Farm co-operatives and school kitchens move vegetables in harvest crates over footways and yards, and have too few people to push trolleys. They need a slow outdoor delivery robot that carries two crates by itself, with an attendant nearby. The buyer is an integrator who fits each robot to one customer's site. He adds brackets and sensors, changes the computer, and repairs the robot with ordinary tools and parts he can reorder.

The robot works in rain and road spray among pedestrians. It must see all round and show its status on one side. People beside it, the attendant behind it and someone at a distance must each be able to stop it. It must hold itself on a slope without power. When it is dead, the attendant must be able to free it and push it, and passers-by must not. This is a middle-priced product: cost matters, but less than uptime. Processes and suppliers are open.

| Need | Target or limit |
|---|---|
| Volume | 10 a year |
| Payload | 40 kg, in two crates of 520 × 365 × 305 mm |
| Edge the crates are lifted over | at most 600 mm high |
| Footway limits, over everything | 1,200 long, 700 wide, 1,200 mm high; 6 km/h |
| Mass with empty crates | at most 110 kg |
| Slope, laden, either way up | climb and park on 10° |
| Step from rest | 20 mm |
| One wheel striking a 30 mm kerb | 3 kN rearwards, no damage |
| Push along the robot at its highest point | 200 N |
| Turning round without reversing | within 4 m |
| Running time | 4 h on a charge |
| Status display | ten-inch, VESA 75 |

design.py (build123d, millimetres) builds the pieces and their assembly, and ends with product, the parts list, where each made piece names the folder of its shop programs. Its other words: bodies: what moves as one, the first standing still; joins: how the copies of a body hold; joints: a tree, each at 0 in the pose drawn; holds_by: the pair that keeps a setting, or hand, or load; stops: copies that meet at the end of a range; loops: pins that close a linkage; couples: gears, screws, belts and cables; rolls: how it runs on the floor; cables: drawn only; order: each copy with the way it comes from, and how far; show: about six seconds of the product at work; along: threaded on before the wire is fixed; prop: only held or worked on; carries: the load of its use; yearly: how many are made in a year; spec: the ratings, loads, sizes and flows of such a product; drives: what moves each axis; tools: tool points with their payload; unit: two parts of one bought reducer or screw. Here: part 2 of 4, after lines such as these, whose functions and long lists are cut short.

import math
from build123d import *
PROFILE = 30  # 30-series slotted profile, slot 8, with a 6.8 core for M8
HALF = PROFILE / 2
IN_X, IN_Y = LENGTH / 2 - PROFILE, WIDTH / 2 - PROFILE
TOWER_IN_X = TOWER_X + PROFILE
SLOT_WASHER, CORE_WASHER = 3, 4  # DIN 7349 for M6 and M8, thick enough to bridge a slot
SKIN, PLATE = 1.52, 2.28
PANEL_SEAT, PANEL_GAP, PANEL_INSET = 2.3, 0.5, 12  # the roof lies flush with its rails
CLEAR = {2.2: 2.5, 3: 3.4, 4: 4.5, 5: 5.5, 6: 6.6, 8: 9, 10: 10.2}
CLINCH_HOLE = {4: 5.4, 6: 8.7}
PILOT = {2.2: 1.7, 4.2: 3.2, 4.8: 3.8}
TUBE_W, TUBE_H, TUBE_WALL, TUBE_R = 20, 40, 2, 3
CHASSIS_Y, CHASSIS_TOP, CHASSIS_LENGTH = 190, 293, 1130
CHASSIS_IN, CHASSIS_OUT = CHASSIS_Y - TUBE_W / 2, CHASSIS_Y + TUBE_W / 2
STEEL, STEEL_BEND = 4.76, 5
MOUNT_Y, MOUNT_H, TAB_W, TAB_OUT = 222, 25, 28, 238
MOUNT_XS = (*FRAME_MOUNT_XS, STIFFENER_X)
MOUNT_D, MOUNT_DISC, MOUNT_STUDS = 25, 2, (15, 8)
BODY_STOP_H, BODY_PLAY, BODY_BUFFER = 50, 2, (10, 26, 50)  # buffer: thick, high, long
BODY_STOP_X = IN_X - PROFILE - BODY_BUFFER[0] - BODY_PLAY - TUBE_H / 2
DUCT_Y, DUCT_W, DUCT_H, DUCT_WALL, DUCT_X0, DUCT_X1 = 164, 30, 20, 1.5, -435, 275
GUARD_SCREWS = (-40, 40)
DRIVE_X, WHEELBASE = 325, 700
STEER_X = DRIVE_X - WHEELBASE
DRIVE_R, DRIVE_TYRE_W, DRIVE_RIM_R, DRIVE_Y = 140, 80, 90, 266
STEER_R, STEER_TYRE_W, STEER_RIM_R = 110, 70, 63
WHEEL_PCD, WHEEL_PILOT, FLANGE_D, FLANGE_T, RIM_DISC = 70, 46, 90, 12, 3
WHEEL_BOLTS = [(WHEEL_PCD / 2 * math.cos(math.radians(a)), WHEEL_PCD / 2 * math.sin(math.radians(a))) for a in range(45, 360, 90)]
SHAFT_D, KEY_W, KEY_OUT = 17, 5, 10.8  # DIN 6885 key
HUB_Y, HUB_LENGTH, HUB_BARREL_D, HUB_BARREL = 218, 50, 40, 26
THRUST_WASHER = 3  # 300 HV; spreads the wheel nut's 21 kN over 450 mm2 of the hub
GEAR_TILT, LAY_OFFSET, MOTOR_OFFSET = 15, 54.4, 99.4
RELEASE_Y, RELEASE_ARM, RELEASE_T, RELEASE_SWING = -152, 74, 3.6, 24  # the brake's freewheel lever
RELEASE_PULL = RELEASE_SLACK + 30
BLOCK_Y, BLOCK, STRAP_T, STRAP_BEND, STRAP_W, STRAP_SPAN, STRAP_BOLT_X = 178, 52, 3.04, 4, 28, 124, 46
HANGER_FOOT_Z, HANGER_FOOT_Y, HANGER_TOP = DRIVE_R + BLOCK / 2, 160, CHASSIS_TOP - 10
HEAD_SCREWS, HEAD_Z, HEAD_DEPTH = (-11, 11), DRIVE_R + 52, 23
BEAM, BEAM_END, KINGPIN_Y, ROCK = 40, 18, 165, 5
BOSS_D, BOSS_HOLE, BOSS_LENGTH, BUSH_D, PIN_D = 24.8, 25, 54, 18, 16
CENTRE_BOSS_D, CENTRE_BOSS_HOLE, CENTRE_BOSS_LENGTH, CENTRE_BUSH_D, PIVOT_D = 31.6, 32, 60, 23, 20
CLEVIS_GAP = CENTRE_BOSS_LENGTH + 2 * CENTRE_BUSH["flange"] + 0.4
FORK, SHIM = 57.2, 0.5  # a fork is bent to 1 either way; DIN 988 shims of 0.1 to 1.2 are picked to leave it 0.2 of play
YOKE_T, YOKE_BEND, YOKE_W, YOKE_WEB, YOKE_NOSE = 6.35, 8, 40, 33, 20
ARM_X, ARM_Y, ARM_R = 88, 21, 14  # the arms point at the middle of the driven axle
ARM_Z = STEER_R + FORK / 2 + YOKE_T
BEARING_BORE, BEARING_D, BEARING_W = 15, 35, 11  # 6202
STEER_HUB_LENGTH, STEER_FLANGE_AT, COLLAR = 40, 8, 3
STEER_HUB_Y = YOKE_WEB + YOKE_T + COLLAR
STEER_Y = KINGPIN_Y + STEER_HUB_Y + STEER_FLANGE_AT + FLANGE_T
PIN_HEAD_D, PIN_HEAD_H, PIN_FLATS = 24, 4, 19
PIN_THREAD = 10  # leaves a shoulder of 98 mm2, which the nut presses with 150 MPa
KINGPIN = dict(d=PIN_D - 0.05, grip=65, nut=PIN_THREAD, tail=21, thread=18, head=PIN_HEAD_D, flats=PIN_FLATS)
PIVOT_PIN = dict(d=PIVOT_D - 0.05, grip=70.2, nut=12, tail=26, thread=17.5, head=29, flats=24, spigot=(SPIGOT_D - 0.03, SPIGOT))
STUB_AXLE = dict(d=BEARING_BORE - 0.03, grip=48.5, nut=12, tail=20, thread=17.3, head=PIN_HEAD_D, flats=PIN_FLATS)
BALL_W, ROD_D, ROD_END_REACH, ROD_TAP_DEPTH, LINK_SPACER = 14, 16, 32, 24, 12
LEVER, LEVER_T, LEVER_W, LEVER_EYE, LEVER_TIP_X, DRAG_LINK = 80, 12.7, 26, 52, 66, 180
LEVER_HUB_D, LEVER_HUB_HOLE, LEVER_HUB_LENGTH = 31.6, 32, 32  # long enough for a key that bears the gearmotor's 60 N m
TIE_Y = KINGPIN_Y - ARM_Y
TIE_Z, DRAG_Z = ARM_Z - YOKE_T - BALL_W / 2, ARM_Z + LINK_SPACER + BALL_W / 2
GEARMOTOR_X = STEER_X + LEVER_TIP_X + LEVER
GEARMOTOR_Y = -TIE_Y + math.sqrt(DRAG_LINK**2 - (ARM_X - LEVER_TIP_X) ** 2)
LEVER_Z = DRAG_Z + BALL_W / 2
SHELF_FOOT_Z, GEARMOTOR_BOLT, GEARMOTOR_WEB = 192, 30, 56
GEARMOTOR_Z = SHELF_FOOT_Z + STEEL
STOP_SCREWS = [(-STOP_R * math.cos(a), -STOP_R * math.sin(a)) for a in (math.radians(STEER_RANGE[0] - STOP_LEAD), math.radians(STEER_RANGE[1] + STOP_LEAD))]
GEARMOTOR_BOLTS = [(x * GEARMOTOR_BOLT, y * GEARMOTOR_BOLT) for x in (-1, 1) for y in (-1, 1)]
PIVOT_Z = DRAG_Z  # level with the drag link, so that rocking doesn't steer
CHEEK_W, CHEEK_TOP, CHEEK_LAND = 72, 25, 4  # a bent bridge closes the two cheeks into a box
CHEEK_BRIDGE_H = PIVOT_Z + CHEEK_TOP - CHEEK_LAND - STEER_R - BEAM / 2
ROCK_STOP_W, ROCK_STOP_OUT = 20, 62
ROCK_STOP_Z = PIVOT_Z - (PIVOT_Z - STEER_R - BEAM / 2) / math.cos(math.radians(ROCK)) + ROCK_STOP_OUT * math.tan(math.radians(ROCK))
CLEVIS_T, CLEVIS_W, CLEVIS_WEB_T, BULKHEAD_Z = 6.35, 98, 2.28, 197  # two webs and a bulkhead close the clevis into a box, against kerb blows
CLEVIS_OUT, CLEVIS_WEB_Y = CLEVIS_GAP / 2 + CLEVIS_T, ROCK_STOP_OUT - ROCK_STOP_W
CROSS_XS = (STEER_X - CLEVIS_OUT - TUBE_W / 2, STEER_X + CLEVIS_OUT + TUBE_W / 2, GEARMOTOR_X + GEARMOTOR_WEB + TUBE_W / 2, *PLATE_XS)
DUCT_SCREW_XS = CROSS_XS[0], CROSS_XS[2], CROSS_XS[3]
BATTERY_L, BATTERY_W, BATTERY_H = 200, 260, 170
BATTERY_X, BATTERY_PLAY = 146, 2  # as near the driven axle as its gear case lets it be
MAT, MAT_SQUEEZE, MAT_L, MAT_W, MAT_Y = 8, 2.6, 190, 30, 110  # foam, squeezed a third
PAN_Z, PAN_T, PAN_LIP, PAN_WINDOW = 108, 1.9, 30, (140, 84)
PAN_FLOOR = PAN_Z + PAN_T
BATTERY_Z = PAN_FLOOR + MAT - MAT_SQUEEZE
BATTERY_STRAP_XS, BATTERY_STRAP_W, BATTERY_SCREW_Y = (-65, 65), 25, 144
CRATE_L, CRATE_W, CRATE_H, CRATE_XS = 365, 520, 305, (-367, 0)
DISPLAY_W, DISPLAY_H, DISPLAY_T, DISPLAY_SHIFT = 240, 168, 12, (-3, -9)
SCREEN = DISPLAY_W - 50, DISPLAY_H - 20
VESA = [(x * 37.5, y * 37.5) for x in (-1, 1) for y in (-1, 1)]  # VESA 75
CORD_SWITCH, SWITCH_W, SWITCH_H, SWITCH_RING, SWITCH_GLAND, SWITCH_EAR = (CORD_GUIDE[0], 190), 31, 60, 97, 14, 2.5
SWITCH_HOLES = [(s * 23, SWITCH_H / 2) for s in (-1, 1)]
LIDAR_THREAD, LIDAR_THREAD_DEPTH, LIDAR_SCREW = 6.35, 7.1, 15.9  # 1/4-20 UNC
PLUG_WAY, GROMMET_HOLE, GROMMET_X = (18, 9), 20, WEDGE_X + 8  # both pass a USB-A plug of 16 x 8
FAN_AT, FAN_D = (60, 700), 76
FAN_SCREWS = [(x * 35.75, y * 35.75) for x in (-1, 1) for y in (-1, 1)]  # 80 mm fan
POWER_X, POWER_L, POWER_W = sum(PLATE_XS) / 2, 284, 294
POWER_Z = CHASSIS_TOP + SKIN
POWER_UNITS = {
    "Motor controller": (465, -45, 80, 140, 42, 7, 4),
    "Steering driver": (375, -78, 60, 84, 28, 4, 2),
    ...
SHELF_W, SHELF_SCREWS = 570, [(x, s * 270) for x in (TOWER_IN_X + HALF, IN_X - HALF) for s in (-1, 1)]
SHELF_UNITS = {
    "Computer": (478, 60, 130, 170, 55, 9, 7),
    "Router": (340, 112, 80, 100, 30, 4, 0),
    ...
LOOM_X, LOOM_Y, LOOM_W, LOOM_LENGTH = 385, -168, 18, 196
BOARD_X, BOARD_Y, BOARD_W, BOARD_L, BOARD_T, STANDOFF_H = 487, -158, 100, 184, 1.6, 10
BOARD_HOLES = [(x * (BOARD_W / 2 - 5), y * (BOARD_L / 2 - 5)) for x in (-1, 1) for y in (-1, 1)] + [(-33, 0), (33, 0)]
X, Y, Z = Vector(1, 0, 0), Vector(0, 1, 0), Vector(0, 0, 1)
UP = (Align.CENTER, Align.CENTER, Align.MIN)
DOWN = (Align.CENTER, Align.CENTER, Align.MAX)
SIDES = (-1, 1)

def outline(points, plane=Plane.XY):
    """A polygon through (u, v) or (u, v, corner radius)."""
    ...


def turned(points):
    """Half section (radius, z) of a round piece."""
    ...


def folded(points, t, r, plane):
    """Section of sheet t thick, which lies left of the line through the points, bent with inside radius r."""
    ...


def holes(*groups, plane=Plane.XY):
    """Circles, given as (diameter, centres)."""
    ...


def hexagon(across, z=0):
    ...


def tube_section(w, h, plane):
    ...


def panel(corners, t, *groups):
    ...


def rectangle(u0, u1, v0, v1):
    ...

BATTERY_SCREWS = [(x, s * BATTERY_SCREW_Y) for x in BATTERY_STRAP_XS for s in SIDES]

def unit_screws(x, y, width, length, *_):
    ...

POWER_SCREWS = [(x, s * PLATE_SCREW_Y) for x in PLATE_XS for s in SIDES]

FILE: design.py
def make_shelf():
    nuts = [at for u in SHELF_UNITS.values() for at in unit_screws(*u)]
    with BuildPart() as p:
        add(panel(rectangle(TOWER_IN_X + 2, IN_X - 2, -SHELF_W / 2, SHELF_W / 2), PLATE, (CLEAR[6], SHELF_SCREWS), (CLINCH_HOLE[4], nuts), (4.2, [(BOARD_X + u, BOARD_Y + v) for u, v in BOARD_HOLES])))
        with BuildSketch():
            with Locations((LOOM_X, LOOM_Y)):
                SlotOverall(LOOM_LENGTH + 3, LOOM_W + 3, rotation=90)
        extrude(amount=PLATE, mode=Mode.SUBTRACT)
    return p.part


def make_loom_grommet():
    with BuildPart() as p:
        for z, t, more in ((-1.5, 1.5, 8), (0, PLATE, 3), (PLATE, 1.5, 8)):
            with BuildSketch(Plane.XY.offset(z)):
                SlotOverall(LOOM_LENGTH + more, LOOM_W + more, rotation=90)
                SlotOverall(LOOM_LENGTH, LOOM_W, rotation=90, mode=Mode.SUBTRACT)
            extrude(amount=t)
    return p.part


def make_lead_grommet():
    r = GROMMET_HOLE / 2
    with BuildPart() as p:
        revolve(turned([(4, -2), (r + 0.5, -2), (r + 1.5, 0), (r, 0), (r, PLATE), (r + 2.5, PLATE), (r + 2.5, PLATE + 2, 0.8), (2.1, PLATE + 2), (2.1, PLATE + 1), (4, PLATE + 1)]))
    return p.part


def make_interface_board():
    with BuildPart() as p:
        with BuildSketch():
            Rectangle(BOARD_W, BOARD_L)
            add(holes((3.2, BOARD_HOLES)), mode=Mode.SUBTRACT)
        extrude(amount=BOARD_T)
    return p.part


# ================================================================ Steered axle
def make_beam():
    with BuildPart() as p:
        extrude(tube_section(BEAM, BEAM, Plane.XZ), KINGPIN_Y + BEAM_END, both=True)
        extrude(holes((BOSS_HOLE, [(0, s * KINGPIN_Y) for s in SIDES])), BEAM, both=True, mode=Mode.SUBTRACT)
    return p.part


def make_beam_cheek():
    w, low = CHEEK_W / 2, STEER_R - PIVOT_Z - BEAM / 2 + 6
    with BuildPart() as p:
        extrude(outline([(-w, low, 4), (w, low, 4), (w, CHEEK_TOP, 8), (-w, CHEEK_TOP, 8)]), STEEL)
        Cylinder(CENTRE_BOSS_HOLE / 2, STEEL, align=UP, mode=Mode.SUBTRACT)
    return p.part


def make_cheek_bridge():
    w, high = CHEEK_W / 2 - CHEEK_LAND, CHEEK_BRIDGE_H
    with BuildPart() as p:
        extrude(folded([(-w, high), (-w, 0), (w, 0), (w, high)], CLEVIS_WEB_T, CLEVIS_WEB_T, Plane.YZ), BEAM / 2, both=True)
        extrude(holes((5, [(0, high - 8)]), plane=Plane.XZ), w, both=True, mode=Mode.SUBTRACT)  # vents
    return p.part


def tube_plug(w, h, depth):
    with BuildPart() as p:
        with BuildSketch():
            RectangleRounded(w, h, TUBE_R)
        extrude(amount=2.5)
        chamfer(p.edges().group_by(Axis.Z)[-1], 1)
        with BuildSketch():
            RectangleRounded(w - 2 * TUBE_WALL + 0.06, h - 2 * TUBE_WALL + 0.06, 1.5)
            Rectangle(w - 2 * TUBE_WALL - 4, h - 2 * TUBE_WALL - 4, mode=Mode.SUBTRACT)
        extrude(amount=-depth)
    return p.part


def sleeve(d, bore, length, edge=0.5):
    r, b = d / 2, bore / 2
    with BuildPart() as p:
        revolve(turned([(b + edge, 0), (r - edge, 0), (r, edge), (r, length - edge), (r - edge, length), (b + edge, length), (b, length - edge), (b, edge)]))
    return p.part


SLEEVES = {"Pivot boss": (BOSS_D, BUSH_D, BOSS_LENGTH), "Centre boss": (CENTRE_BOSS_D, CENTRE_BUSH_D, CENTRE_BOSS_LENGTH),
           "Bearing spacer": (20.8, 15.5, STEER_HUB_LENGTH - 2 * BEARING_W), "Axle collar": (20.8, 15.5, COLLAR), "Link spacer": (14.8, 10.2, LINK_SPACER)}


def make_pivot_boss():
    return sleeve(*SLEEVES["Pivot boss"])


def make_centre_boss():
    return sleeve(*SLEEVES["Centre boss"])


def make_bearing_spacer():
    return sleeve(*SLEEVES["Bearing spacer"], 0.3)


def make_axle_collar():
    return sleeve(*SLEEVES["Axle collar"], 0.3)


def make_link_spacer():
    return sleeve(*SLEEVES["Link spacer"], 0.3)


def flanged_bush(bore, d, length, flange_d, flange):  # 0.04 tight in its reamed boss
    r, end = d / 2 + 0.02, flange - length
    with BuildPart() as p:
        revolve(turned([(bore / 2, flange), (flange_d / 2, flange), (flange_d / 2, 0), (r, 0), (r, end + 0.5), (d / 2 - 0.3, end), (bore / 2, end)]))
    return p.part


def make_far_knuckle():
    """A fork round the kingpin boss; its web carries the stub axle and its top leg runs on as the steering arm."""
    web, z, flat = YOKE_WEB + YOKE_T, FORK / 2 + YOKE_T, YOKE_WEB - YOKE_BEND
    root, w = flat - 4, YOKE_W / 2
    with BuildPart() as p:
        extrude(folded([(root, -z), (web, -z), (web, z), (root, z)], YOKE_T, YOKE_BEND, Plane.YZ), w, both=True)
        extrude(outline([(-w, root), (-w, -YOKE_NOSE, 10), (w, -YOKE_NOSE, 10), (w, root)], Plane.XY.offset(-z)), YOKE_T)
        arm = [(-w, root), (-w, -YOKE_NOSE, 10), (w, -YOKE_NOSE, 20), (ARM_X + ARM_R, -ARM_Y - ARM_R - 3, 12), (ARM_X + ARM_R, -ARM_Y + ARM_R - 3, 12), (w, 12, 4), (w, root)]
        extrude(outline(arm, Plane.XY.offset(FORK / 2)), YOKE_T)
        extrude(holes((PIN_D, [(0, 0)]), (CLEAR[10], [(ARM_X, -ARM_Y)])), z, mode=Mode.SUBTRACT)
        extrude(holes((CLEAR[PIN_THREAD], [(0, 0)])), -z, mode=Mode.SUBTRACT)
        extrude(holes((BEARING_BORE, [(0, 0)]), plane=Plane.XZ), -web, mode=Mode.SUBTRACT)
    return p.part


def make_near_knuckle():
    with BuildPart() as p:
        add(make_far_knuckle())
        mirror(about=Plane.XZ, mode=Mode.REPLACE)
    return p.part


def pin_profile(d, grip, nut, tail, head, spigot=None, **_):
    """From the threaded tip to the head, whose underside is z = 0."""
    r, t, end, rim = d / 2, nut / 2, -grip - tail, head / 2
    neck = [(t, -grip)]
    if spigot:
        fit_r, start = spigot[0] / 2, -grip - spigot[1]
        neck = [(t, start), (fit_r - 0.4, start), (fit_r, start + 0.4), (fit_r, -grip)]
    return [(t - 1.2, end), (t, end + 1.2), *neck, (r - 0.4, -grip), (r, 0.4 - grip), (r, 0), (rim, 0), (rim, PIN_HEAD_H - 0.5), (rim - 0.5, PIN_HEAD_H)]


def shoulder_pin(sizes):
    profile = pin_profile(**sizes)
    with BuildPart() as p:
        revolve(turned([(0, profile[0][1]), *profile, (0, PIN_HEAD_H)]))
        Box(sizes["head"] + 2, sizes["flats"], 200, mode=Mode.INTERSECT)
    return p.part


def make_kingpin():
    return shoulder_pin(KINGPIN)


def make_pivot_pin():
    return shoulder_pin(PIVOT_PIN)


def make_stub_axle():
    return shoulder_pin(STUB_AXLE)


STEER_HUB_WAIST, BEARING_SEAT = 30, BEARING_D - 0.02  # N7 seats; the shoulders and the clamped inner rings locate the hub


def make_steered_hub():
    r, seat, end, flange = WHEEL_PILOT / 2 - 0.05, BEARING_SEAT / 2, STEER_HUB_LENGTH, STEER_FLANGE_AT
    outside = [(r - 0.5, 0), (r, 0.5), (r, flange), (FLANGE_D / 2, flange), (FLANGE_D / 2, flange + FLANGE_T), (r, flange + FLANGE_T), (r, end - 1), (r - 1, end)]
    inside = [(seat + 0.5, end), (seat, end - 0.5), (seat, end - BEARING_W), (STEER_HUB_WAIST / 2, end - BEARING_W), (STEER_HUB_WAIST / 2, BEARING_W), (seat, BEARING_W), (seat, 0.5), (seat + 0.5, 0)]
    with BuildPart() as p:
        revolve(turned(outside + inside))
        extrude(holes((8, WHEEL_BOLTS)), end, mode=Mode.SUBTRACT)
    return p.part


def link_bar(length):
    with BuildPart() as p:
        Cylinder(ROD_D / 2, length, align=UP)
        with Locations((0, 0, 0), (0, 0, length - ROD_TAP_DEPTH)):
            Cylinder(5, ROD_TAP_DEPTH, align=UP, mode=Mode.SUBTRACT)
    return p.part


def make_tie_rod():
    return link_bar(2 * (TIE_Y - ROD_END_REACH))


def make_drag_link():
    return link_bar(DRAG_LINK - 2 * ROD_END_REACH)


def make_rod_end():  # ISO 12240-4, M10 male
    with BuildPart() as p:
        Cylinder(14, 10.5)
        extrude(holes((10, [(0, 0)]), plane=Plane.YZ), 48)
        Sphere(9.55, mode=Mode.SUBTRACT)
    return p.part


def make_rod_end_ball():
    with BuildPart() as p:
        Sphere(9.5)
        Box(20, 20, BALL_W, mode=Mode.INTERSECT)
        Cylinder(5.03, BALL_W, mode=Mode.SUBTRACT)
    return p.part


def keyed_bore():
    with BuildSketch() as s:
        Circle(SHAFT_D / 2)
        Rectangle(KEY_OUT, KEY_W, align=(Align.MIN, Align.CENTER))
    return s.sketch


def make_steering_lever():
    with BuildPart() as p:
        with BuildSketch():
            SlotCenterPoint((-LEVER / 2, 0), (0, 0), LEVER_W)
            Circle(LEVER_EYE / 2)
            fillet([v for v in vertices() if -LEVER / 2 < v.X < 0 and abs(v.Y) > 1], 12)
        extrude(amount=LEVER_T)
        extrude(holes((LEVER_HUB_HOLE, [(0, 0)]), (10, [(-LEVER, 0)])), LEVER_T, mode=Mode.SUBTRACT)
    return p.part


def make_lever_hub():
    with BuildPart() as p:
        add(sleeve(LEVER_HUB_D, SHAFT_D, LEVER_HUB_LENGTH))
        extrude(keyed_bore(), LEVER_HUB_LENGTH, mode=Mode.SUBTRACT)
    return p.part


def make_steering_gearmotor():
    can = Plane(origin=(14, 0, 31), z_dir=-Y)
    with BuildPart() as p:
        with BuildSketch():
            RectangleRounded(84, 84, 12)
        extrude(amount=14)
        Cylinder(40, 52, align=UP)
        Cylinder(16, 4, align=DOWN)
        with Locations((0, 0, 52)):
            Cylinder(32, 6, align=UP)  # slip clutch between worm wheel and shaft
            Cylinder(22, 18, align=UP)  # absolute encoder, on the shaft
        extrude(holes((38, [(0, 0)]), plane=can), 50)
        extrude(holes((58, [(0, 0)]), plane=can.offset(46)), 104)
        fillet(p.edges().group_by(Axis.Y)[0], 6)
        with Locations((14, -60, 55), (0, 0, 65)):
            Box(12, 12, 12, align=UP)
        Cylinder(11.05, 80, mode=Mode.SUBTRACT)
        extrude(holes((6, GEARMOTOR_BOLTS)), 12, mode=Mode.SUBTRACT)
    return p.part


LEVER_SEAT = LEVER_Z + LEVER_T - GEARMOTOR_Z
LEVER_KEY, WHEEL_KEY = 28, 36
SHAFT_END = LEVER_SEAT - LEVER_HUB_LENGTH + 0.5


def make_gearmotor_shaft():
    r, end = SHAFT_D / 2 - 0.01, SHAFT_END
    with BuildPart() as p:
        revolve(turned([(0, 39.9), (11, 39.9), (11, LEVER_SEAT), (r, LEVER_SEAT), (r, end + 0.5), (r - 0.5, end), (3, end), (3, end + 18), (0, end + 18)]))
        with Locations((KEY_OUT - 0.3, 0, LEVER_SEAT - LEVER_HUB_LENGTH / 2)):
            Box(2 * KEY_W, KEY_W, LEVER_KEY, mode=Mode.SUBTRACT)
    return p.part


def parallel_key(length):
    with BuildPart() as p:
        Box(KEY_W, KEY_W, length)
    return p.part


# ================================================================ Driven axle; z runs along the axle, x towards the motor
GEAR_Z0, GEAR_Z1, MOTOR_END, BRAKE_END, TUBE_END = 60, 140, -105, -150, 198


def gear_case_outline(axle_r, motor_r, z):
    lean = math.asin((axle_r - motor_r) / MOTOR_OFFSET)
    s, c = math.sin(lean), math.cos(lean)
    with BuildSketch(Plane.XY.offset(z)) as sketch:
        Circle(axle_r)
        with Locations((MOTOR_OFFSET, 0)):
            Circle(motor_r)
        add(outline([(axle_r * s, axle_r * c), (axle_r * s, -axle_r * c), (MOTOR_OFFSET + motor_r * s, -motor_r * c), (MOTOR_OFFSET + motor_r * s, motor_r * c)]))
    return sketch.sketch


def make_transaxle_case():
    with BuildPart() as p:
        extrude(gear_case_outline(54, 46, GEAR_Z0), GEAR_Z1 - GEAR_Z0)
        fillet(p.edges().group_by(Axis.Z)[-1], 8)
        for z, t, more in ((96, 10, 7), (72, 3, 4), (82, 3, 4), (116, 3, 4)):  # split flange and ribs
            extrude(gear_case_outline(54 + more, 46 + more, z), t)
        revolve(turned([(0, -TUBE_END), (21, -TUBE_END), (21, -158), (17, -154), (17, 20), (27, GEAR_Z0), (27, GEAR_Z1), (21, 158), (21, TUBE_END), (0, TUBE_END)]))
        with Locations((0, 0, -BLOCK_Y), (0, 0, BLOCK_Y)):
            Box(44, 44, STRAP_W, rotation=(0, 0, GEAR_TILT))
        extrude(gear_case_outline(50, 42, GEAR_Z0 + 4), GEAR_Z1 - GEAR_Z0 - 10, mode=Mode.SUBTRACT)
        Cylinder(11, 2 * TUBE_END, mode=Mode.SUBTRACT)
        with Locations(*((0, 0, z) for z in AXLE_BEARINGS)):
            Cylinder(18.5, 9, mode=Mode.SUBTRACT)
        extrude(holes((12.1, [(MOTOR_OFFSET, 0)]), plane=Plane.XY.offset(GEAR_Z0)), 4, mode=Mode.SUBTRACT)
        extrude(holes((10.1, [(LAY_OFFSET, 0)]), plane=Plane.XY.offset(GEAR_Z0 + 1.5)), GEAR_Z1 - GEAR_Z0 - 3, mode=Mode.SUBTRACT)
    return p.part


AXLE_BEARINGS = (-188, 55, 142, 188)


def make_axle_bearing():  # 6904, sealed
    return sleeve(37, 20.06, 9, 0.3)


def make_axle_rubber():
    with BuildPart() as p:
        with BuildSketch():
            RectangleRounded(BLOCK + 0.8, BLOCK + 0.8, STRAP_BEND + 0.4)
            Rectangle(44, 44, mode=Mode.SUBTRACT)
        extrude(amount=STRAP_W / 2, both=True)
    return p.part


def make_drive_motor():
    with BuildPart() as p:
        revolve(turned([(6.05, GEAR_Z0), (46, GEAR_Z0), (46, 48), (44, 48), (44, MOTOR_END + 14), (45, MOTOR_END + 14), (45, MOTOR_END, 3), (6.05, MOTOR_END), (6.05, MOTOR_END + 8), (29, MOTOR_END + 8), (29, 50), (6.05, 50)]))
        with Locations(Plane(origin=(40, 0, -70), z_dir=X)):
            Box(26, 26, 12, align=UP)
    return p.part


def make_motor_rotor():
    """Armature with the brake disc on its tail and the pinion on its nose."""
    with BuildPart() as p:
        revolve(turned([(0, -120), (30, -120), (30, -115), (6, -115), (6, -90), (14, -90), (14, -68), (28, -62), (28, 40), (6, 44), (6, 66), (6.3, 66), (6.3, 78), (0, 78)]))
    return p.part


def make_motor_brake():
    with BuildPart() as p:
        revolve(turned([(0, BRAKE_END), (38, BRAKE_END, 5), (38, MOTOR_END), (6.5, MOTOR_END), (6.5, -114.7), (31, -114.7), (31, -120.3), (0, -120.3)]))
        revolve(turned([(0, BRAKE_END), (8, BRAKE_END), (8, BRAKE_END - 4), (12, BRAKE_END - 4), (12, BRAKE_END - 6), (0, BRAKE_END - 6)]))  # the lever's pivot
        with Locations(Plane(origin=(34, 0, -122), z_dir=X)):
            Box(12, 12, 12, align=UP)
    return p.part


def make_brake_lever():
    """Turns a cam that lifts the pressure plate and opens a switch in the coil's lead, so that the controller won't drive; the brake's springs bring it back."""
    with BuildPart() as p:
        with BuildSketch(Plane.XY.offset(RELEASE_Y)):
            Circle(17)
            SlotCenterPoint((RELEASE_ARM / 2, 0), (0, 0), 14)
            add(holes((16.1, [(0, 0)]), (4, [(RELEASE_ARM, 0)])), mode=Mode.SUBTRACT)
        extrude(amount=RELEASE_T / 2, both=True)
    return p.part


def make_layshaft():
    with BuildPart() as p:
        revolve(turned([(0, 61.7), (5, 61.7), (5, 66), (38.3, 66), (38.3, 78), (8, 78), (8, 115), (8.9, 115), (8.9, 133), (5, 133), (5, 138.3), (0, 138.3)]))
    return p.part


def make_differential():  # ring gear on the cage of the bevel gears
    with BuildPart() as p:
        revolve(turned([(10.05, 64.5), (15, 64.5), (15, 80), (31, 84), (31, 116), (45.1, 116), (45.1, 132), (15, 132), (15, 133.5), (10.05, 133.5), (10.05, 118), (24, 118), (24, 86), (10.05, 86)]))
        for s in SIDES:  # bevel pinions
            revolve(outline([(s * 12, 102), (s * 12, 107), (s * 20, 111), (s * 26, 111), (s * 26, 102)], Plane.XZ), Axis((0, 0, 102), X))
    return p.part


def half_shaft(inner):
    """From its side gear at z = inner out to the wheel nut."""
    r, step, seat_end = SHAFT_D / 2 - 0.01, HUB_Y - THRUST_WASHER, HUB_Y + HUB_LENGTH - 1
    with BuildPart() as p:
        revolve(turned([(0, inner), (12, inner), (20, inner + 5), (20, inner + 6), (10, inner + 6), (10, step), (r, step), (r, seat_end - 0.5), (r - 0.5, seat_end), (6, seat_end), (6, seat_end + 20), (5, seat_end + 21), (0, seat_end + 21)]))
        with Locations((KEY_OUT - 0.3, 0, HUB_Y + HUB_LENGTH / 2)):
            Box(2 * KEY_W, KEY_W, WHEEL_KEY, mode=Mode.SUBTRACT)
    return p.part


def make_short_half_shaft():
    return half_shaft(111.5)


def make_long_half_shaft():
    return half_shaft(-92.5)


def make_driven_hub():
    r, pilot, end, top = HUB_BARREL_D / 2 - 0.02, WHEEL_PILOT / 2 - 0.05, HUB_LENGTH, HUB_BARREL + FLANGE_T
    b = SHAFT_D / 2
    with BuildPart() as p:
        revolve(turned([(b + 0.3, 0), (r - 0.5, 0), (r, 0.5), (r, HUB_BARREL), (FLANGE_D / 2, HUB_BARREL), (FLANGE_D / 2, top), (pilot, top), (pilot, end - 1), (pilot - 1, end), (b + 0.3, end), (b, end - 0.3), (b, 0.3)]))
        extrude(keyed_bore(), end, mode=Mode.SUBTRACT)
        extrude(holes((8, WHEEL_BOLTS)), end, mode=Mode.SUBTRACT)
    return p.part


def make_encoder_ring():
    return sleeve(56, HUB_BARREL_D + 0.04, 8, 0.3)


def make_encoder_head():
    with BuildPart() as p:
        extrude(outline([(-17, -23, 2), (17, -23, 2), (17, 8, 4), (-17, 8, 4)]), HEAD_DEPTH)
        extrude(holes((CLEAR[4], [(u, 0) for u in HEAD_SCREWS])), HEAD_DEPTH, mode=Mode.SUBTRACT)
    return p.part


# ================================================================ Wheels
def tyre(r, width, rim_r, blocks):
    bead, seat, w = width / 2 - 7, rim_r - 9, width / 2
    outside = [(seat, bead), (rim_r + 0.5, bead), (rim_r + 14, w, 20), (r, w, 22)]
    inside = [(seat, bead - 6), (rim_r + 14, w - 6, 10), (r - 9, w - 6, 15)]
    with BuildPart() as p:
        revolve(turned(outside + [(a, -b, *c) for a, b, *c in outside[::-1]] + [(a, -b, *c) for a, b, *c in inside] + inside[::-1]))
        for z in (-11, 0, 11):
            revolve(turned([(r - 3, z - 1.5), (r + 1, z - 1.5), (r + 1, z + 1.5), (r - 3, z + 1.5)]), mode=Mode.SUBTRACT)
        with PolarLocations(r, blocks, start_angle=180 / blocks):
            with Locations((0, 0, w - 14), (0, 0, 14 - w)):
                Box(8, 4, 20, mode=Mode.SUBTRACT)
    return p.part


def rim(width, rim_r, disc_z, windows):
    bead, seat, t = width / 2 - 7, rim_r - 9, 2.5
    with BuildPart() as p:
        revolve(turned([(WHEEL_PILOT / 2 + 0.1, disc_z), (seat - t, disc_z), (seat - t, 4 - bead), (seat + 1, -bead - t), (rim_r, -bead - t), (rim_r, -bead), (seat, -bead),
                        (seat, bead), (rim_r, bead), (rim_r, bead + t), (seat + 1, bead + t), (seat - t, bead - 4), (seat - t, disc_z + RIM_DISC), (WHEEL_PILOT / 2 + 0.1, disc_z + RIM_DISC)]))
        with BuildSketch(Plane.XY.offset(disc_z)):
            add(holes((CLEAR[8], WHEEL_BOLTS)))
            for k in range(windows):
                SlotArc(Edge.make_circle(seat - 13, start_angle=k * 360 / windows + 15, end_angle=(k + 1) * 360 / windows - 15), 14)
        extrude(amount=RIM_DISC, mode=Mode.SUBTRACT)
    return p.part


def make_driven_tyre():
    return tyre(DRIVE_R, DRIVE_TYRE_W, DRIVE_RIM_R, 36)


def make_steered_tyre():
    return tyre(STEER_R, STEER_TYRE_W, STEER_RIM_R, 28)


def make_driven_rim():
    return rim(DRIVE_TYRE_W, DRIVE_RIM_R, HUB_Y + HUB_BARREL + FLANGE_T - DRIVE_Y, 5)


def make_steered_rim():
    return rim(STEER_TYRE_W, STEER_RIM_R, 0, 0)


# ================================================================ Crate
def make_crate():
    rib, wall, band = 10, 2.5, CRATE_H - 34
    faces = [(Plane.XZ, CRATE_W, (-152, -122, -55, 55, 122, 152), (-88.5, 88.5)), (Plane.YZ, CRATE_L, (-228, -195, -128, -33.5, 33.5, 128, 195, 228), (-161.5, 0, 161.5))]
    with BuildPart() as p:
        with BuildSketch():
            RectangleRounded(CRATE_L - 2 * rib, CRATE_W - 2 * rib, 16)
        extrude(amount=CRATE_H)
        for z, t in ((CRATE_H - 6, 6), (band, 3), (14, 3)):
            with BuildSketch(Plane.XY.offset(z)):
                RectangleRounded(CRATE_L, CRATE_W, 26)
            extrude(amount=t)
        for plane, across, ribs, _ in faces:
            with BuildSketch(plane):
                with Locations(*((u, 15) for u in ribs)):
                    Rectangle(3, CRATE_H - 18, align=(Align.CENTER, Align.MIN))
                with Locations((0, band + 1)):
                    Rectangle(3, 30, align=(Align.CENTER, Align.MIN))
            extrude(amount=across / 2 - 0.5, both=True)
        with BuildSketch(Plane.XY.offset(3)):
            RectangleRounded(CRATE_L - 2 * (rib + wall), CRATE_W - 2 * (rib + wall), 16 - wall)
        extrude(amount=CRATE_H, mode=Mode.SUBTRACT)
        for plane, across, _, lattices in faces:
            with BuildSketch(plane):
                with Locations(*((u + 11 * k, band - 13 - 13 * row) for u in lattices for row in range(12) for k in range(row % 2 - 2, 3, 2))):
                    RegularPolygon(6.5, 4)
                if plane == Plane.XZ:
                    with Locations((0, band - 17)):
                        RectangleRounded(100, 28, 10)  # hand hole
            extrude(amount=across / 2, both=True, mode=Mode.SUBTRACT)
    return p.part


# ================================================================ Bought electrics
SOCKET_H = 8


def sockets(width, length, count, fins):
    return [(-width / 2 + 12 if fins else 0, (k - (count - 1) / 2) * length / count) for k in range(count)]


def make_unit(name):
    """A cased unit with two screw flanges, keyed sockets on top and, where it gets warm, fins."""
    _, _, width, length, high, count, fins = {**POWER_UNITS, **SHELF_UNITS}[name]
    with BuildPart() as p:
        with BuildSketch():
            RectangleRounded(width, length, 4)
        extrude(amount=high)
        chamfer(p.edges().group_by(Axis.Z)[-1], 1.5)
        with BuildSketch():
            RectangleRounded(width - 8, length + 24, 3)
        extrude(amount=2)
        extrude(holes((CLEAR[4], unit_screws(0, 0, width, length))), 2, mode=Mode.SUBTRACT)
        with Locations(*((u, v, high) for u, v in sockets(width, length, count, fins))):
            Box(12, 11, SOCKET_H, align=UP)
        if fins:
            with Locations(*((width / 2 - 7 - 13 * k, 0, high) for k in range(fins))):
                Box(7, length + 2, 16, mode=Mode.SUBTRACT)
    return p.part


BATTERY_POSTS = [(-32, s * 40) for s in SIDES]  # under insulating covers


def make_battery():
    with BuildPart() as p:
        with BuildSketch():
            RectangleRounded(BATTERY_L, BATTERY_W, 8)
        extrude(amount=BATTERY_H)
        chamfer(p.edges().group_by(Axis.Z)[-1], 2)
        with Locations(*((u, v, BATTERY_H) for u, v in BATTERY_POSTS)):
            Box(20, 24, 16, align=UP)
    return p.part


def make_display():
    with BuildPart() as p:
        with BuildSketch():
            RectangleRounded(DISPLAY_W, DISPLAY_H, 10)
        extrude(amount=DISPLAY_T)
        chamfer(p.edges().group_by(Axis.Z)[-1], 1)
        with Locations((0, 0, DISPLAY_T)):
            Box(*SCREEN, 2, mode=Mode.SUBTRACT)
            with Locations((DISPLAY_W / 2 - 13, 30)):
                Cylinder(5, 2, mode=Mode.SUBTRACT)
        Box(12, 10, 8, align=DOWN)
        extrude(holes((4, VESA)), 8, mode=Mode.SUBTRACT)
    return p.part


def make_display_glass():
    with BuildPart() as p:
        with Locations((0, 0, DISPLAY_T)):
            Box(SCREEN[0] - 2.4, SCREEN[1] - 2.4, 1, align=DOWN)
    return p.part


BARREL, SHORT_BARREL = 36, 24


def panel_device(head, barrel=BARREL):
    """A head outside the panel, on an M22 x 1.5 barrel."""
    with BuildPart() as p:
        revolve(turned([(0, -barrel), (10, -barrel), (11, 1 - barrel), (11, 0), *head]))
    return p.part


def make_stop_button():
    return panel_device([(15, 0), (15, 7), (9, 7), (9, 13), (20, 13), (20, 22, 6), (0, 25)])


def make_reset_button():
    return panel_device([(14.5, 0), (14.5, 7, 1.5), (11, 7), (11, 9, 1), (0, 9)])


LOCK_D, LOCK_FACE, LOCK_DEPTH, LOCK_ROD_D, KEYWAY = 16, 6, 22, 8, (2, 9)
KNOB_TAIL = BARREL + RELEASE_PULL + 4


def make_freewheel_guide():  # the housing of a release lock, as on garage door drives
    with BuildPart() as p:
        add(panel_device([(15, 0), (15, LOCK_FACE, 1.5), (0, LOCK_FACE)]))
        Cylinder(LOCK_ROD_D / 2 + 0.05, 2 * BARREL + 2, mode=Mode.SUBTRACT)
        extrude(holes((LOCK_D + 0.1, [(0, 0)]), plane=Plane.XY.offset(LOCK_FACE)), -LOCK_FACE - LOCK_DEPTH, mode=Mode.SUBTRACT)
    return p.part


def make_freewheel_knob():
    """A lock cylinder that lies flush and offers no grip. Only the attendant's key frees it and draws it out, which lifts the brake; turned back, the key keeps it there."""
    collar, r, rod = -BARREL - RELEASE_PULL, LOCK_D / 2, LOCK_ROD_D / 2
    with BuildPart() as p:
        revolve(turned([(0, -KNOB_TAIL), (7, -KNOB_TAIL), (7, collar), (rod, collar), (rod, -LOCK_DEPTH), (r, -LOCK_DEPTH), (r, LOCK_FACE, 0.5), (0, LOCK_FACE)]))
        with Locations((0, 0, LOCK_FACE)):
            Box(*KEYWAY, 20, align=DOWN, mode=Mode.SUBTRACT)
    return p.part


def make_key_switch():
    with BuildPart() as p:
        add(panel_device([(14, 0), (14, 5, 2), (0, 5)]))
        with Locations((0, 0, 5)):
            Box(*KEYWAY, 6, mode=Mode.SUBTRACT)
    return p.part


def make_isolator():
    with BuildPart() as p:
        add(panel_device([(22, 0), (22, 6, 2), (0, 6)]))
        Box(9, 40, 18, align=UP)
        fillet(p.edges().group_by(Axis.Z)[-1], 3)
    return p.part

def make_charge_socket():
    return panel_device([(16, 0), (16, 3), (13, 3), (13, 9, 2), (0, 9)])


def make_sonar():
    return panel_device([(13, 0), (12, 2.5), (8, 2.5), (8, 2), (0, 2)], 24)


def make_end_camera():
    return panel_device([(14, 0), (13, 7), (7, 7), (7, 5), (0, 6)])


def make_satellite_receiver():
    return panel_device([(33, 0), (33, 16, 10), (0, 18)], 20)


def make_antenna():
    return panel_device([(30, 0), (27, 17, 7), (0, 18)], 20)


EYE_Z, NOZZLE, WIRE, WIRE_WAY, FLARE = 26, 14, 2, 3, 7
CORD_PULL, STEM_D, STEM_END, STEM_COLLAR_D, STEM_COLLAR = 6, 5, -5, 8, 3  # the eye's stem slides in the guide, whose shoulder takes a hard pull off the switch


def make_cord_guide():
    bore, shoulder = WIRE_WAY / 2, STEM_END + STEM_COLLAR + CORD_PULL
    with BuildPart() as p:
        add(panel_device([(14, 0), (14, 6, 2), (6, 6), (6, NOZZLE), (0, NOZZLE)], SHORT_BARREL))
        # its flared bore turns the wire down
        revolve(turned([(0, NOZZLE), (bore, NOZZLE), (bore, -SHORT_BARREL, FLARE), (bore + FLARE + 1, -SHORT_BARREL), (bore + FLARE + 1, -SHORT_BARREL - 1), (0, -SHORT_BARREL - 1)]), mode=Mode.SUBTRACT)
        extrude(holes((STEM_D + 0.1, [(0, 0)]), plane=Plane.XY.offset(shoulder)), NOZZLE, mode=Mode.SUBTRACT)
        extrude(holes((STEM_COLLAR_D + 0.2, [(0, 0)]), plane=Plane.XY.offset(shoulder)), STEM_END - 1 - shoulder, mode=Mode.SUBTRACT)
    return p.part


def make_cord_eye():
    """Swaged on the wire; the switch's spring draws it against the guide."""
    with BuildPart() as p:
        extrude(holes((STEM_COLLAR_D, [(0, 0)]), plane=Plane.XY.offset(STEM_END)), STEM_COLLAR)
        extrude(holes((STEM_D, [(0, 0)]), plane=Plane.XY.offset(STEM_END)), NOZZLE - STEM_END)
        extrude(holes((12, [(0, 0)]), plane=Plane.XY.offset(NOZZLE)), 5)
        extrude(holes((20, [(0, EYE_Z)]), plane=Plane.YZ), 2, both=True)
        extrude(holes((11, [(0, EYE_Z)]), plane=Plane.YZ), 2, both=True, mode=Mode.SUBTRACT)
    return p.part


def make_cord_switch():
    """A contact housing with two ears and a gland below; a head with the pull rod and its ring above."""
    axis = Plane(origin=(0, 0, SWITCH_W / 2), z_dir=Y)
    with BuildPart() as p:
        with BuildSketch():
            with Locations((0, SWITCH_H / 2)):
                RectangleRounded(SWITCH_W, SWITCH_H, 3)
        extrude(amount=SWITCH_W)
        chamfer(p.edges().group_by(Axis.Z)[-1], 1.5)
        with BuildSketch():
            with Locations((0, SWITCH_H / 2)):
                SlotCenterToCenter(2 * SWITCH_HOLES[1][0], 14)
            add(holes((CLEAR[4], SWITCH_HOLES)), mode=Mode.SUBTRACT)
        extrude(amount=SWITCH_EAR)
        extrude(holes((14, [(0, 0)]), plane=axis), -SWITCH_GLAND)
        extrude(holes((24, [(0, 0)]), plane=axis.offset(SWITCH_H)), 20)
        extrude(holes((5, [(0, 0)]), plane=axis), SWITCH_RING - 6)
        middle = Plane.XY.offset(SWITCH_W / 2)
        extrude(holes((16, [(0, SWITCH_RING)]), plane=middle), 1.5, both=True)
        extrude(holes((10, [(0, SWITCH_RING)]), plane=middle), 1.5, both=True, mode=Mode.SUBTRACT)
    return p.part


HOOK_LENGTH = 56


def make_snap_hook():
    with BuildPart() as p:
        with BuildLine(Plane.XZ) as wire:
            RadiusArc((-8, -8), (8, -8), 8)
            Line((8, -8), (8, 8 - HOOK_LENGTH))
            RadiusArc((8, 8 - HOOK_LENGTH), (-8, 8 - HOOK_LENGTH), 8)
            Line((-8, 8 - HOOK_LENGTH), (-8, -8))
        sweep(holes((4, [(0, 0)]), plane=Plane(origin=(-8, 0, -8))), wire.wire())
    return p.part


def make_fan():
    with BuildPart() as p:
        with BuildSketch():
            RectangleRounded(80, 80, 4)
            add(holes((FAN_D, [(0, 0)]), (PILOT[4.8], FAN_SCREWS)), mode=Mode.SUBTRACT)
        extrude(amount=25)
        with Locations((0, 0, 25)):
            Box(78, 5, 3, align=DOWN)
            Box(5, 78, 3, align=DOWN)
            Cylinder(15, 3, align=DOWN)
        with Locations((0, -42, 15)):
            Box(10, 8, 8)  # socket
    return p.part


def make_fan_guard():
    with BuildPart() as p:
        with BuildSketch():
            RectangleRounded(80, 80, 4)
            add(holes((CLEAR[5], FAN_SCREWS)), mode=Mode.SUBTRACT)
            for r in (14, 21, 28, 35):
                gap = math.degrees(4 / r)
                for k in range(4):
                    SlotArc(Edge.make_circle(r, start_angle=90 * k + gap, end_angle=90 * (k + 1) - gap), 5, mode=Mode.SUBTRACT)
        extrude(amount=2)
    return p.part


def make_fan_impeller():
    with BuildPart() as p:
        with Locations((0, 0, 3)):
            Cylinder(15, 19, align=UP)
        with Locations((0, 0, 12)):
            with PolarLocations(24, 7):
                Box(22, 18, 1.2, rotation=(40, 0, 0))
    return p.part


def make_gland():
    with BuildPart() as p:
        revolve(turned([(5, -8), (8, -8), (8, 0), (7.6, 0), (7.6, 5.5), (10.6, 5.5), (10.6, 19), (10, 20.1), (7.6, 25), (5, 25)]))
        extrude(hexagon(19), 3.5)
        Cylinder(5, 10, mode=Mode.SUBTRACT)
    return p.part


def make_body_mount():  # the rubber, bonded between two studded discs
    with BuildPart() as p:
        revolve(turned([(0, MOUNT_DISC), (MOUNT_D / 2, MOUNT_DISC), (MOUNT_D / 2 - 1.5, MOUNT_H / 2), (MOUNT_D / 2, MOUNT_H - MOUNT_DISC), (0, MOUNT_H - MOUNT_DISC)]))
    return p.part


def mount_stud(length):
    with BuildPart() as p:
        revolve(turned([(0, -length), (2.4, -length), (3, 0.6 - length), (3, 0), (MOUNT_D / 2, 0), (MOUNT_D / 2, MOUNT_DISC), (0, MOUNT_DISC)]))
    return p.part


# ================================================================ Standard parts
def screw(d, length, head, key, depth):
    high = head[-1][1]
    with BuildPart() as p:
        revolve(turned([(0, -length), (d / 2 - min(0.6, 0.12 * d), -length), (d / 2, min(0.6, 0.12 * d) - length), (d / 2, 0), *head, (0, high)]))
        extrude(hexagon(key, high), -depth, mode=Mode.SUBTRACT)
    return p.part


def cap_screw(d, length):
    r, key = {3: (2.75, 2.5), 4: (3.5, 3), 6: (5, 5), LIDAR_THREAD: (4.76, 4.76), 8: (6.5, 6), 10: (8, 8)}[d]
    return screw(d, length, [(r, 0), (r, 0.9 * d), (0.9 * r, d)], key, 0.55 * d)


def button_screw(d, length):
    r, key = {4: (3.8, 2.5), 6: (5.25, 4), 8: (7, 5), 10: (8.75, 6)}[d]
    return screw(d, length, [(r, 0), (r, 0.08 * d), (0.9 * r, 0.22 * d), (0.7 * r, 0.42 * d), (0.46 * r, 0.55 * d)], key, 0.3 * d)


def tapping_screw(d, length):
    with BuildPart() as p:
        revolve(turned([(0, -length), (0.1 * d, -length), (d / 2, 0.8 * d - length), (d / 2, 0), (0.95 * d, 0), (0.95 * d, 0.48 * d), (0.63 * d, 0.83 * d), (0, 0.83 * d)]))
        with Locations((0, 0, 0.83 * d)):
            Box(d, 0.2 * d, 0.8 * d, mode=Mode.SUBTRACT)
            Box(0.2 * d, d, 0.8 * d, mode=Mode.SUBTRACT)
    return p.part


def nut(d, across, high, collar=0):
    with BuildPart() as p:
        extrude(hexagon(across), high)
        if collar:
            Cylinder(0.45 * across, collar, align=UP)
        Cylinder(d / 2, high + collar, align=UP, mode=Mode.SUBTRACT)
    return p.part


def ring(bore, d, high, z=0):
    with BuildPart() as p:
        revolve(turned([(bore / 2, z), (d / 2, z), (d / 2, z + high), (bore / 2, z + high)]))
    return p.part


def plain_pin(d, length):
    with BuildPart() as p:
        Cylinder(d / 2, length, align=UP)
        chamfer(p.edges().group_by(Axis.Z)[-1], 0.4)
    return p.part


def clinch_nut(d, body, high):
    with BuildPart() as p:
        revolve(turned([(d / 2, -0.9), (CLINCH_HOLE[d] / 2, -0.9), (CLINCH_HOLE[d] / 2, 0), (body / 2, 0), (body / 2, high), (d / 2, high)]))
    return p.part


def make_outer_ring():
    r, w = BEARING_D / 2, BEARING_W
    with BuildPart() as p:
        revolve(turned([(10.75, 0.3), (14.6, 0.3), (14.6, 0), (r, 0), (r, w), (14.6, w), (14.6, w - 0.3), (10.75, w - 0.3)]))
    return p.part


# ================================================================ Where each copy goes, and when
PLACES, BODIES, JOINS = {}, {"frame": []}, []


def at(point, z=Z, x=None):
    z = Vector(z)
    return Location(Plane(origin=point, x_dir=x if x is not None else (Y if abs(z.X) > 0.9 else X), z_dir=z))


def put(piece, *places, body=None):
    """Notes the places of further copies and gives their names."""
    known = PLACES.setdefault(piece, [])
    names = [f"{piece}-{len(known) + k + 1}" for k in range(len(places))]
    known += places
    if body:
        BODIES.setdefault(body, []).extend(names)
    return names


def step(copies, way=None, travel=80):
    return {"put": list(copies), **({"from": [round(c, 6) + 0 for c in Vector(way)], "travel": travel} if way is not None else {})}


def fit(piece, points, way, travel=40, body=None, x=None):
    """A step that brings a copy to each point, along its own axis."""
    return step(put(piece, *(at(p, way, x) for p in points), body=body), way, travel)


def group(name, steps, way, travel):
    return [{"group": name, "steps": steps}, step([f"@{name}"], way, travel)]


def join(copies, other, kind):
    JOINS.extend([copy, other, kind] for copy in copies)


def joined(a_step, other, kind):
    join(a_step["put"], other, kind)
    return a_step


def chassis_steps():
    mid = CHASSIS_TOP - TUBE_H / 2
    rails = put("Chassis rail", *(Pos(0, s * CHASSIS_Y, mid) for s in SIDES))
    cross = put("Cross member", *(Pos(x, 0, mid) for x in CROSS_XS))
    steps = [step(rails[:1]), step(cross, Y), step(rails[1:], Y)]
    for s, rail in zip(SIDES, rails):  # MAG fillet welds
        join(cross, rail, "weld")
        steps += [joined(fit("Mount tab", [(x, s * MOUNT_Y, CHASSIS_TOP) for x in MOUNT_XS], Z, x=X * s), rail, "weld"),
                  joined(step(put("Axle hanger", at((DRIVE_X, s * BLOCK_Y, HANGER_FOOT_Z), Z, X * s)), -Z), rail, "weld"),
                  joined(fit("Body stop", [(end * BODY_STOP_X, s * CHASSIS_Y, CHASSIS_TOP) for end in SIDES], Z), rail, "weld")]
    outer = put("Outer clevis plate", at((STEER_X - CLEVIS_OUT, 0, PIVOT_Z), X))
    inner = put("Inner clevis plate", at((STEER_X + CLEVIS_GAP / 2, 0, PIVOT_Z), X))
    stops = put("Rock stop", *(Pos(STEER_X, s * (ROCK_STOP_OUT - ROCK_STOP_W / 2), ROCK_STOP_Z) for s in SIDES))
    webs = [fit("Clevis web", [(STEER_X, s * CLEVIS_WEB_Y, (ROCK_STOP_Z + STEEL + HANGER_TOP) / 2)], Y * s) for s in SIDES]
    bulkhead = put("Clevis bulkhead", Pos(STEER_X, 0, BULKHEAD_Z))
    pan_copy = put("Battery pan", Pos(BATTERY_X, 0, PAN_Z))
    join(rails, pan_copy[0], "weld")
    for plate in outer + inner:
        join(stops + bulkhead + [web["put"][0] for web in webs], plate, "weld")
    join([web["put"][0] for web in webs], bulkhead[0], "weld")
    plugs = [joined(fit("Rail plug", [(end * CHASSIS_LENGTH / 2, s * CHASSIS_Y, mid)], X * end), rail, "press") for s, rail in zip(SIDES, rails) for end in SIDES]
    plugs += [joined(fit("Rail plug", [place.position + Z * BODY_STOP_H], Z, x=Y), f"Body stop-{k}", "press") for k, place in enumerate(PLACES["Body stop"], 1)]
    return steps + [
        joined(step(outer, -Z), cross[0], "weld"), joined(step(inner, -Z), cross[1], "weld"), step(bulkhead, -Z), step(stops, -Z), *webs,
        joined(step(put("Gearmotor hanger", Pos(GEARMOTOR_X, GEARMOTOR_Y, SHELF_FOOT_Z)), -Z), cross[2], "weld"), step(pan_copy, -Z), *plugs]


def wheel_steps(kind, place, disc_z, body):
    out = Plane(place).z_dir
    wheel = put(f"{kind} rim", place, body=body) + put(f"{kind} tyre", place, body=body)
    return [step(wheel, out, 120), step(put("Wheel screw", *(place * Pos(u, v, disc_z + RIM_DISC) for u, v in WHEEL_BOLTS), body=body), out, 40)]


AXLE = at((DRIVE_X, 0, DRIVE_R), Y, (math.cos(math.radians(GEAR_TILT)), 0, math.sin(math.radians(GEAR_TILT))))
MOTOR = AXLE * Pos(MOTOR_OFFSET, 0) * Rot(0, 0, GEAR_TILT - 90)


def driven_axle_steps():
    unit = put("Transaxle case", AXLE) + put("Drive motor", MOTOR) + put("Motor brake", MOTOR) + put("Motor rotor", MOTOR, body="rotor") + put("Brake lever", MOTOR, body="brake lever")
    unit += put("Layshaft", AXLE * Pos(LAY_OFFSET, 0), body="layshaft") + put("Differential", AXLE, body="differential")
    unit += put("Axle bearing", *(AXLE * Pos(0, 0, z - 4.5) for z in AXLE_BEARINGS)) + put("Axle rubber", *(at((DRIVE_X, s * BLOCK_Y, DRIVE_R), Y) for s in SIDES))
    bolts = [(DRIVE_X + u * STRAP_BOLT_X, s * BLOCK_Y) for s in SIDES for u in SIDES]
    steps = [step(put("Axle strap", *(Pos(DRIVE_X, s * BLOCK_Y, HANGER_FOOT_Z) for s in SIDES)), -Z),
             fit("Strap screw", [(x, y, HANGER_FOOT_Z - STRAP_T) for x, y in bolts], -Z), fit("Lock nut M8", [(x, y, HANGER_FOOT_Z + STEEL) for x, y in bolts], Z, 20)]
    for s, side, shaft in zip(SIDES, ("near", "far"), ("Long half shaft", "Short half shaft")):
        body, out, along = f"{side} driven wheel", Y * s, at((DRIVE_X, 0, DRIVE_R), Y * s)
        unit += put(shaft, along, body=body)
        hub = put("Driven hub", along * Pos(0, 0, HUB_Y), body=body)
        web = s * (CHASSIS_OUT + STEEL)
        steps += [fit("Encoder head", [(DRIVE_X, web, HEAD_Z)], out, x=X * -s), fit("Head screw", [(DRIVE_X + u, web + s * HEAD_DEPTH, HEAD_Z) for u in HEAD_SCREWS], out),
                  step(put("Thrust washer", along * Pos(0, 0, HUB_Y - THRUST_WASHER), body=body), out, 90),
                  step(put("Wheel key", along * Pos(KEY_OUT - 0.3 - KEY_W / 2, 0, HUB_Y + HUB_LENGTH / 2), body=body), X, 20),
                  *group(f"{side} driven hub", [step(hub), joined(step(put("Encoder ring", along * Pos(0, 0, HUB_Y + 2), body=body), -out, 20), hub[0], "glue")], out, 90),
                  step(put("Washer M12", along * Pos(0, 0, HUB_Y + HUB_LENGTH), body=body), out, 30), step(put("Lock nut M12", along * Pos(0, 0, HUB_Y + HUB_LENGTH + 2.5), body=body), out, 30),
                  *wheel_steps("Driven", along * Pos(0, 0, DRIVE_Y), HUB_Y + HUB_BARREL + FLANGE_T - DRIVE_Y, body)]
    return [step(unit, -Z, 150)] + steps


def link_steps(name, a, b, bodies):
    """A bar with a locked rod end at each of the points a and b, whose balls belong to the two bodies."""
    way, body = (b - a).normalized(), name.lower()
    steps = [step(put(name, at(a + way * ROD_END_REACH, way, Z), body=body))]
    for point, inward, owner in ((a, way, bodies[0]), (b, -way, bodies[1])):
        steps += [step(put("Thin nut M10", at(point + inward * ROD_END_REACH, -inward, Z), body=body), -inward, 20),
                  step(put("Rod end", at(point, Z, inward), body=body) + put("Rod end ball", at(point), body=owner), -inward, 40)]
    return steps


NEAR_ARM, FAR_ARM = (Vector(STEER_X + ARM_X, s * TIE_Y, 0) for s in SIDES)
LEVER_TIP = Vector(STEER_X + LEVER_TIP_X, GEARMOTOR_Y, DRAG_Z)


def steered_axle_steps():
    centre, pivot = Vector(STEER_X, 0, STEER_R), Vector(STEER_X, 0, PIVOT_Z)
    beam = put("Beam", Pos(centre), body="beam")
    cheeks = put("Beam cheek", *(at(pivot + X * s * BEAM / 2, X * s, Y * s) for s in SIDES), body="beam")
    bridge = put("Cheek bridge", at(pivot + Z * (CHEEK_TOP - CHEEK_LAND), -Z), body="beam")
    join(cheeks, bridge[0], "weld")
    bores = [(pivot, X, cheeks, "Centre boss", "Centre bush"), *((centre + Y * s * KINGPIN_Y, Z, beam, "Pivot boss", "Flanged bush") for s in SIDES)]
    welding, bushing = [step(beam), joined(step(bridge, Z), beam[0], "weld"), joined(step(cheeks, Z), beam[0], "weld")], []
    for point, way, walls, piece, bush in bores:
        half = way * SLEEVES[piece][2] / 2
        boss = fit(piece, [point - half], way, 70, "beam")
        join(walls, boss["put"][0], "weld")
        welding.append(boss)
        bushing += [joined(fit(bush, [point + half * s], way * s, 30, "beam"), boss["put"][0], "press") for s in SIDES]
    plugs = [joined(fit("Beam plug", [centre + Y * s * (KINGPIN_Y + BEAM_END)], Y * s, body="beam"), beam[0], "press") for s in SIDES]
    steps = [*group("beam", welding + bushing + plugs, -Z, 100), fit("Pivot pin", [pivot + X * (PIVOT_PIN["grip"] - CLEVIS_GAP / 2)], X, 100, x=Z),
             fit("Washer M12", [pivot - X * CLEVIS_OUT], -X, 30), fit("Lock nut M12", [pivot - X * (CLEVIS_OUT + 2.5)], -X, 30)]
    wheels = []
    for s, side in zip(SIDES, ("near", "far")):
        pin, out, knuckle, wheel = centre + Y * s * KINGPIN_Y, Y * s, f"{side} knuckle", f"{side} steered wheel"
        along = at(pin + out * STEER_HUB_Y, out)
        hub = put("Steered hub", along, body=wheel)

        def bearing(z, way):
            outer = put("Bearing outer ring", along * Pos(0, 0, z), body=wheel)
            join(outer, hub[0], "press")
            return step(outer + put("Bearing inner ring", along * Pos(0, 0, z), body=knuckle), way, 30)

        hub_steps = [step(hub), bearing(0, -out), step(put("Bearing spacer", along * Pos(0, 0, BEARING_W), body=knuckle), out, 50), bearing(STEER_HUB_LENGTH - BEARING_W, out)]
        steps += [{"group": f"{side} steered hub", "steps": hub_steps}]
        steps += group(knuckle, [
            step(put(f"{side.title()} knuckle", Pos(pin), body=knuckle)), fit("Stub axle", [pin + out * YOKE_WEB], -out, 80, knuckle),
            step(put("Axle collar", along * Pos(0, 0, -COLLAR), body=knuckle), out), step([f"@{side} steered hub"], out),
            fit("Washer M12", [pin + out * (STEER_HUB_Y + STEER_HUB_LENGTH)], out, 30, knuckle), fit("Lock nut M12", [pin + out * (STEER_HUB_Y + STEER_HUB_LENGTH + 2.5)], out, 30, knuckle)], out, 90)
        steps += [step(put("Kingpin shim", *(at(pin + Z * k * (BOSS_LENGTH / 2 + 1), Z * k) for k in SIDES), body="beam"), -X, 50),
                  fit("Kingpin", [pin + Z * (KINGPIN["grip"] - FORK / 2)], Z, 90, knuckle), fit("Lock nut M10", [pin - Z * (FORK / 2 + YOKE_T)], -Z, 30, knuckle)]
        wheels += wheel_steps("Steered", at((STEER_X, s * STEER_Y, STEER_R), out), 0, wheel)
    seat = Vector(GEARMOTOR_X, GEARMOTOR_Y, GEARMOTOR_Z)
    lever = seat + Z * (LEVER_SEAT - LEVER_HUB_LENGTH)
    lever_steps = [step(put("Steering lever", Pos(GEARMOTOR_X, GEARMOTOR_Y, LEVER_Z), body="lever")), joined(fit("Lever hub", [lever], Z, 40, "lever"), "Steering lever-1", "weld")]
    steps += [
        step(put("Steering gearmotor", Pos(seat)) + put("Gearmotor shaft", Pos(seat), body="lever"), Z, 130),
        fit("Gearmotor screw", [seat + Vector(u, v, -STEEL) for u, v in GEARMOTOR_BOLTS], -Z),
        step(put("Lever key", Pos(lever + Vector(KEY_OUT - 0.3 - KEY_W / 2, 0, LEVER_HUB_LENGTH / 2)), body="lever"), X, 15),
        *group("lever", lever_steps, -Z, 110), fit("Lever washer", [lever], -Z, 20, "lever"), fit("Lever screw", [lever - Z * 2], -Z, 30, "lever"),
        fit("Link spacer", [NEAR_ARM + Z * ARM_Z], Z, 20, "near knuckle"),
        {"group": "drag link", "steps": link_steps("Drag link", LEVER_TIP, NEAR_ARM + Z * DRAG_Z, ("lever", "near knuckle"))},
        {"put": ["@drag link"], "path": [[45, 0, 0], [0, -380, 0]]},
        fit("Lever tip screw", [LEVER_TIP - Z * BALL_W / 2], -Z, 40, "lever"),
        fit("Stop screw", [seat + Vector(u, v, 0) for u, v in STOP_SCREWS], Z), fit("Nut M8", [seat + Vector(u, v, -STEEL) for u, v in STOP_SCREWS], -Z),
        *group("tie rod", link_steps("Tie rod", NEAR_ARM + Z * TIE_Z, FAR_ARM + Z * TIE_Z, ("near knuckle", "far knuckle")), -Z, 80),
        fit("Near arm screw", [NEAR_ARM + Z * (DRAG_Z + BALL_W / 2)], Z, 70, "near knuckle"), fit("Far arm screw", [FAR_ARM + Z * ARM_Z], Z, 50, "far knuckle"),
        fit("Lock nut M10", [NEAR_ARM + Z * (TIE_Z - BALL_W / 2)], -Z, 30, "near knuckle"), fit("Lock nut M10", [FAR_ARM + Z * (TIE_Z - BALL_W / 2)], -Z, 30, "far knuckle")]
    return steps + wheels


def equipped(plate, units, top, t, x=0):
    """Steps that fit a plate with its clinch nuts and its units."""
    copy = put(plate, Pos(x, 0, top - t))
    points = [p for u in units.values() for p in unit_screws(*u)]
    return [step(copy), joined(fit("Clinch nut M4", [(*p, top - t) for p in points], -Z, 10), copy[0], "press"),
            step([put(name, Pos(u[0], u[1], top))[0] for name, u in units.items()], Z), fit("Unit screw", [(*p, top + 2) for p in points], Z)]


def power_steps():
    guards, straps = [(x, s) for x in (STEER_X, DRIVE_X) for s in SIDES], []
    for x in (BATTERY_X + u for u in BATTERY_STRAP_XS):  # screwed from below
        strap = put("Battery strap", Pos(x, 0, PAN_FLOOR))
        nuts = joined(fit("Clinch nut M6", [(x, s * BATTERY_SCREW_Y, PAN_FLOOR + SKIN) for s in SIDES], Z, 10), strap[0], "press")
        straps += group(f"clinched {strap[0]}", [step(strap), nuts], Z, 220)
    return [
        joined(fit("Battery mat", [(BATTERY_X, s * MAT_Y, PAN_FLOOR) for s in SIDES], Z, 200), "Battery pan-1", "glue"), fit("Battery", [(BATTERY_X, 0, BATTERY_Z)], Z, 200),
        *straps, fit("Battery screw", [(BATTERY_X + u, v, PAN_Z) for u, v in BATTERY_SCREWS], -Z),
        step(put("Wheel guard", *(at((x, s * CHASSIS_Y, CHASSIS_TOP), Z, X * s) for x, s in guards)), Z, 100),
        fit("Tapping screw", [(x + u, s * CHASSIS_Y, CHASSIS_TOP + SKIN) for x, s in guards for u in GUARD_SCREWS], Z),
        fit("Cable duct", [(0, s * DUCT_Y, CHASSIS_TOP) for s in SIDES], Z), fit("Tapping screw", [(x, s * DUCT_Y, CHASSIS_TOP + DUCT_WALL) for x in DUCT_SCREW_XS for s in SIDES], Z),
        *group("power plate", equipped("Power plate", POWER_UNITS, POWER_Z, SKIN, POWER_X), Z, 80), fit("Tapping screw", [(x, y, POWER_Z) for x, y in POWER_SCREWS], Z)]


MEMBERS = {}  # each profile, by name: its two ends, and what slides into its slots


def member(piece, place, a, b):
    name = put(piece, place)[0]
    MEMBERS[name] = (Vector(a), Vector(b), [])
    return name


def edge(piece, a, b, u, v):
    """A quarter-round profile whose inner corner runs from a to b, and which bulges towards u and v."""
    way = (Vector(b) - Vector(a)).normalized()
    middle = (u + v) * HALF
    return member(piece, at(a, way, u if u.cross(v).dot(way) > 0 else v), Vector(a) + middle, Vector(b) + middle)


def slide_in(piece, place, point):
    """Puts a nut or block in the slot of the profile whose axis is nearest the point."""
    def distance(name):
        a, b, _ = MEMBERS[name]
        return (a + (b - a) * min(max((point - a).dot(b - a) / (b - a).dot(b - a), 0), 1) - point).length
    MEMBERS[min(MEMBERS, key=distance)][2].extend(put(piece, place))


def slot_nuts(points, out, along):
    for p in points:
        slide_in("Slot nut", at(p, out, along), Vector(p) - out * HALF)


def through_screws(points, way, along):
    """Screws through a 30 mm profile into nuts in the slot of the one behind it, whose face the points lie on."""
    slot_nuts(points, way, along)
    return [fit("Slot washer", [Vector(p) + way * PROFILE for p in points], way, 20), fit("Bearer screw", [Vector(p) + way * (PROFILE + SLOT_WASHER) for p in points], way, 50)]


def panel_blocks(points, out, ways):
    for p, way in zip(points, ways):
        slide_in("Panel block", at(p, out, way), Vector(p) + way * (PANEL_INSET + HALF) + out * (PANEL_SEAT - HALF))
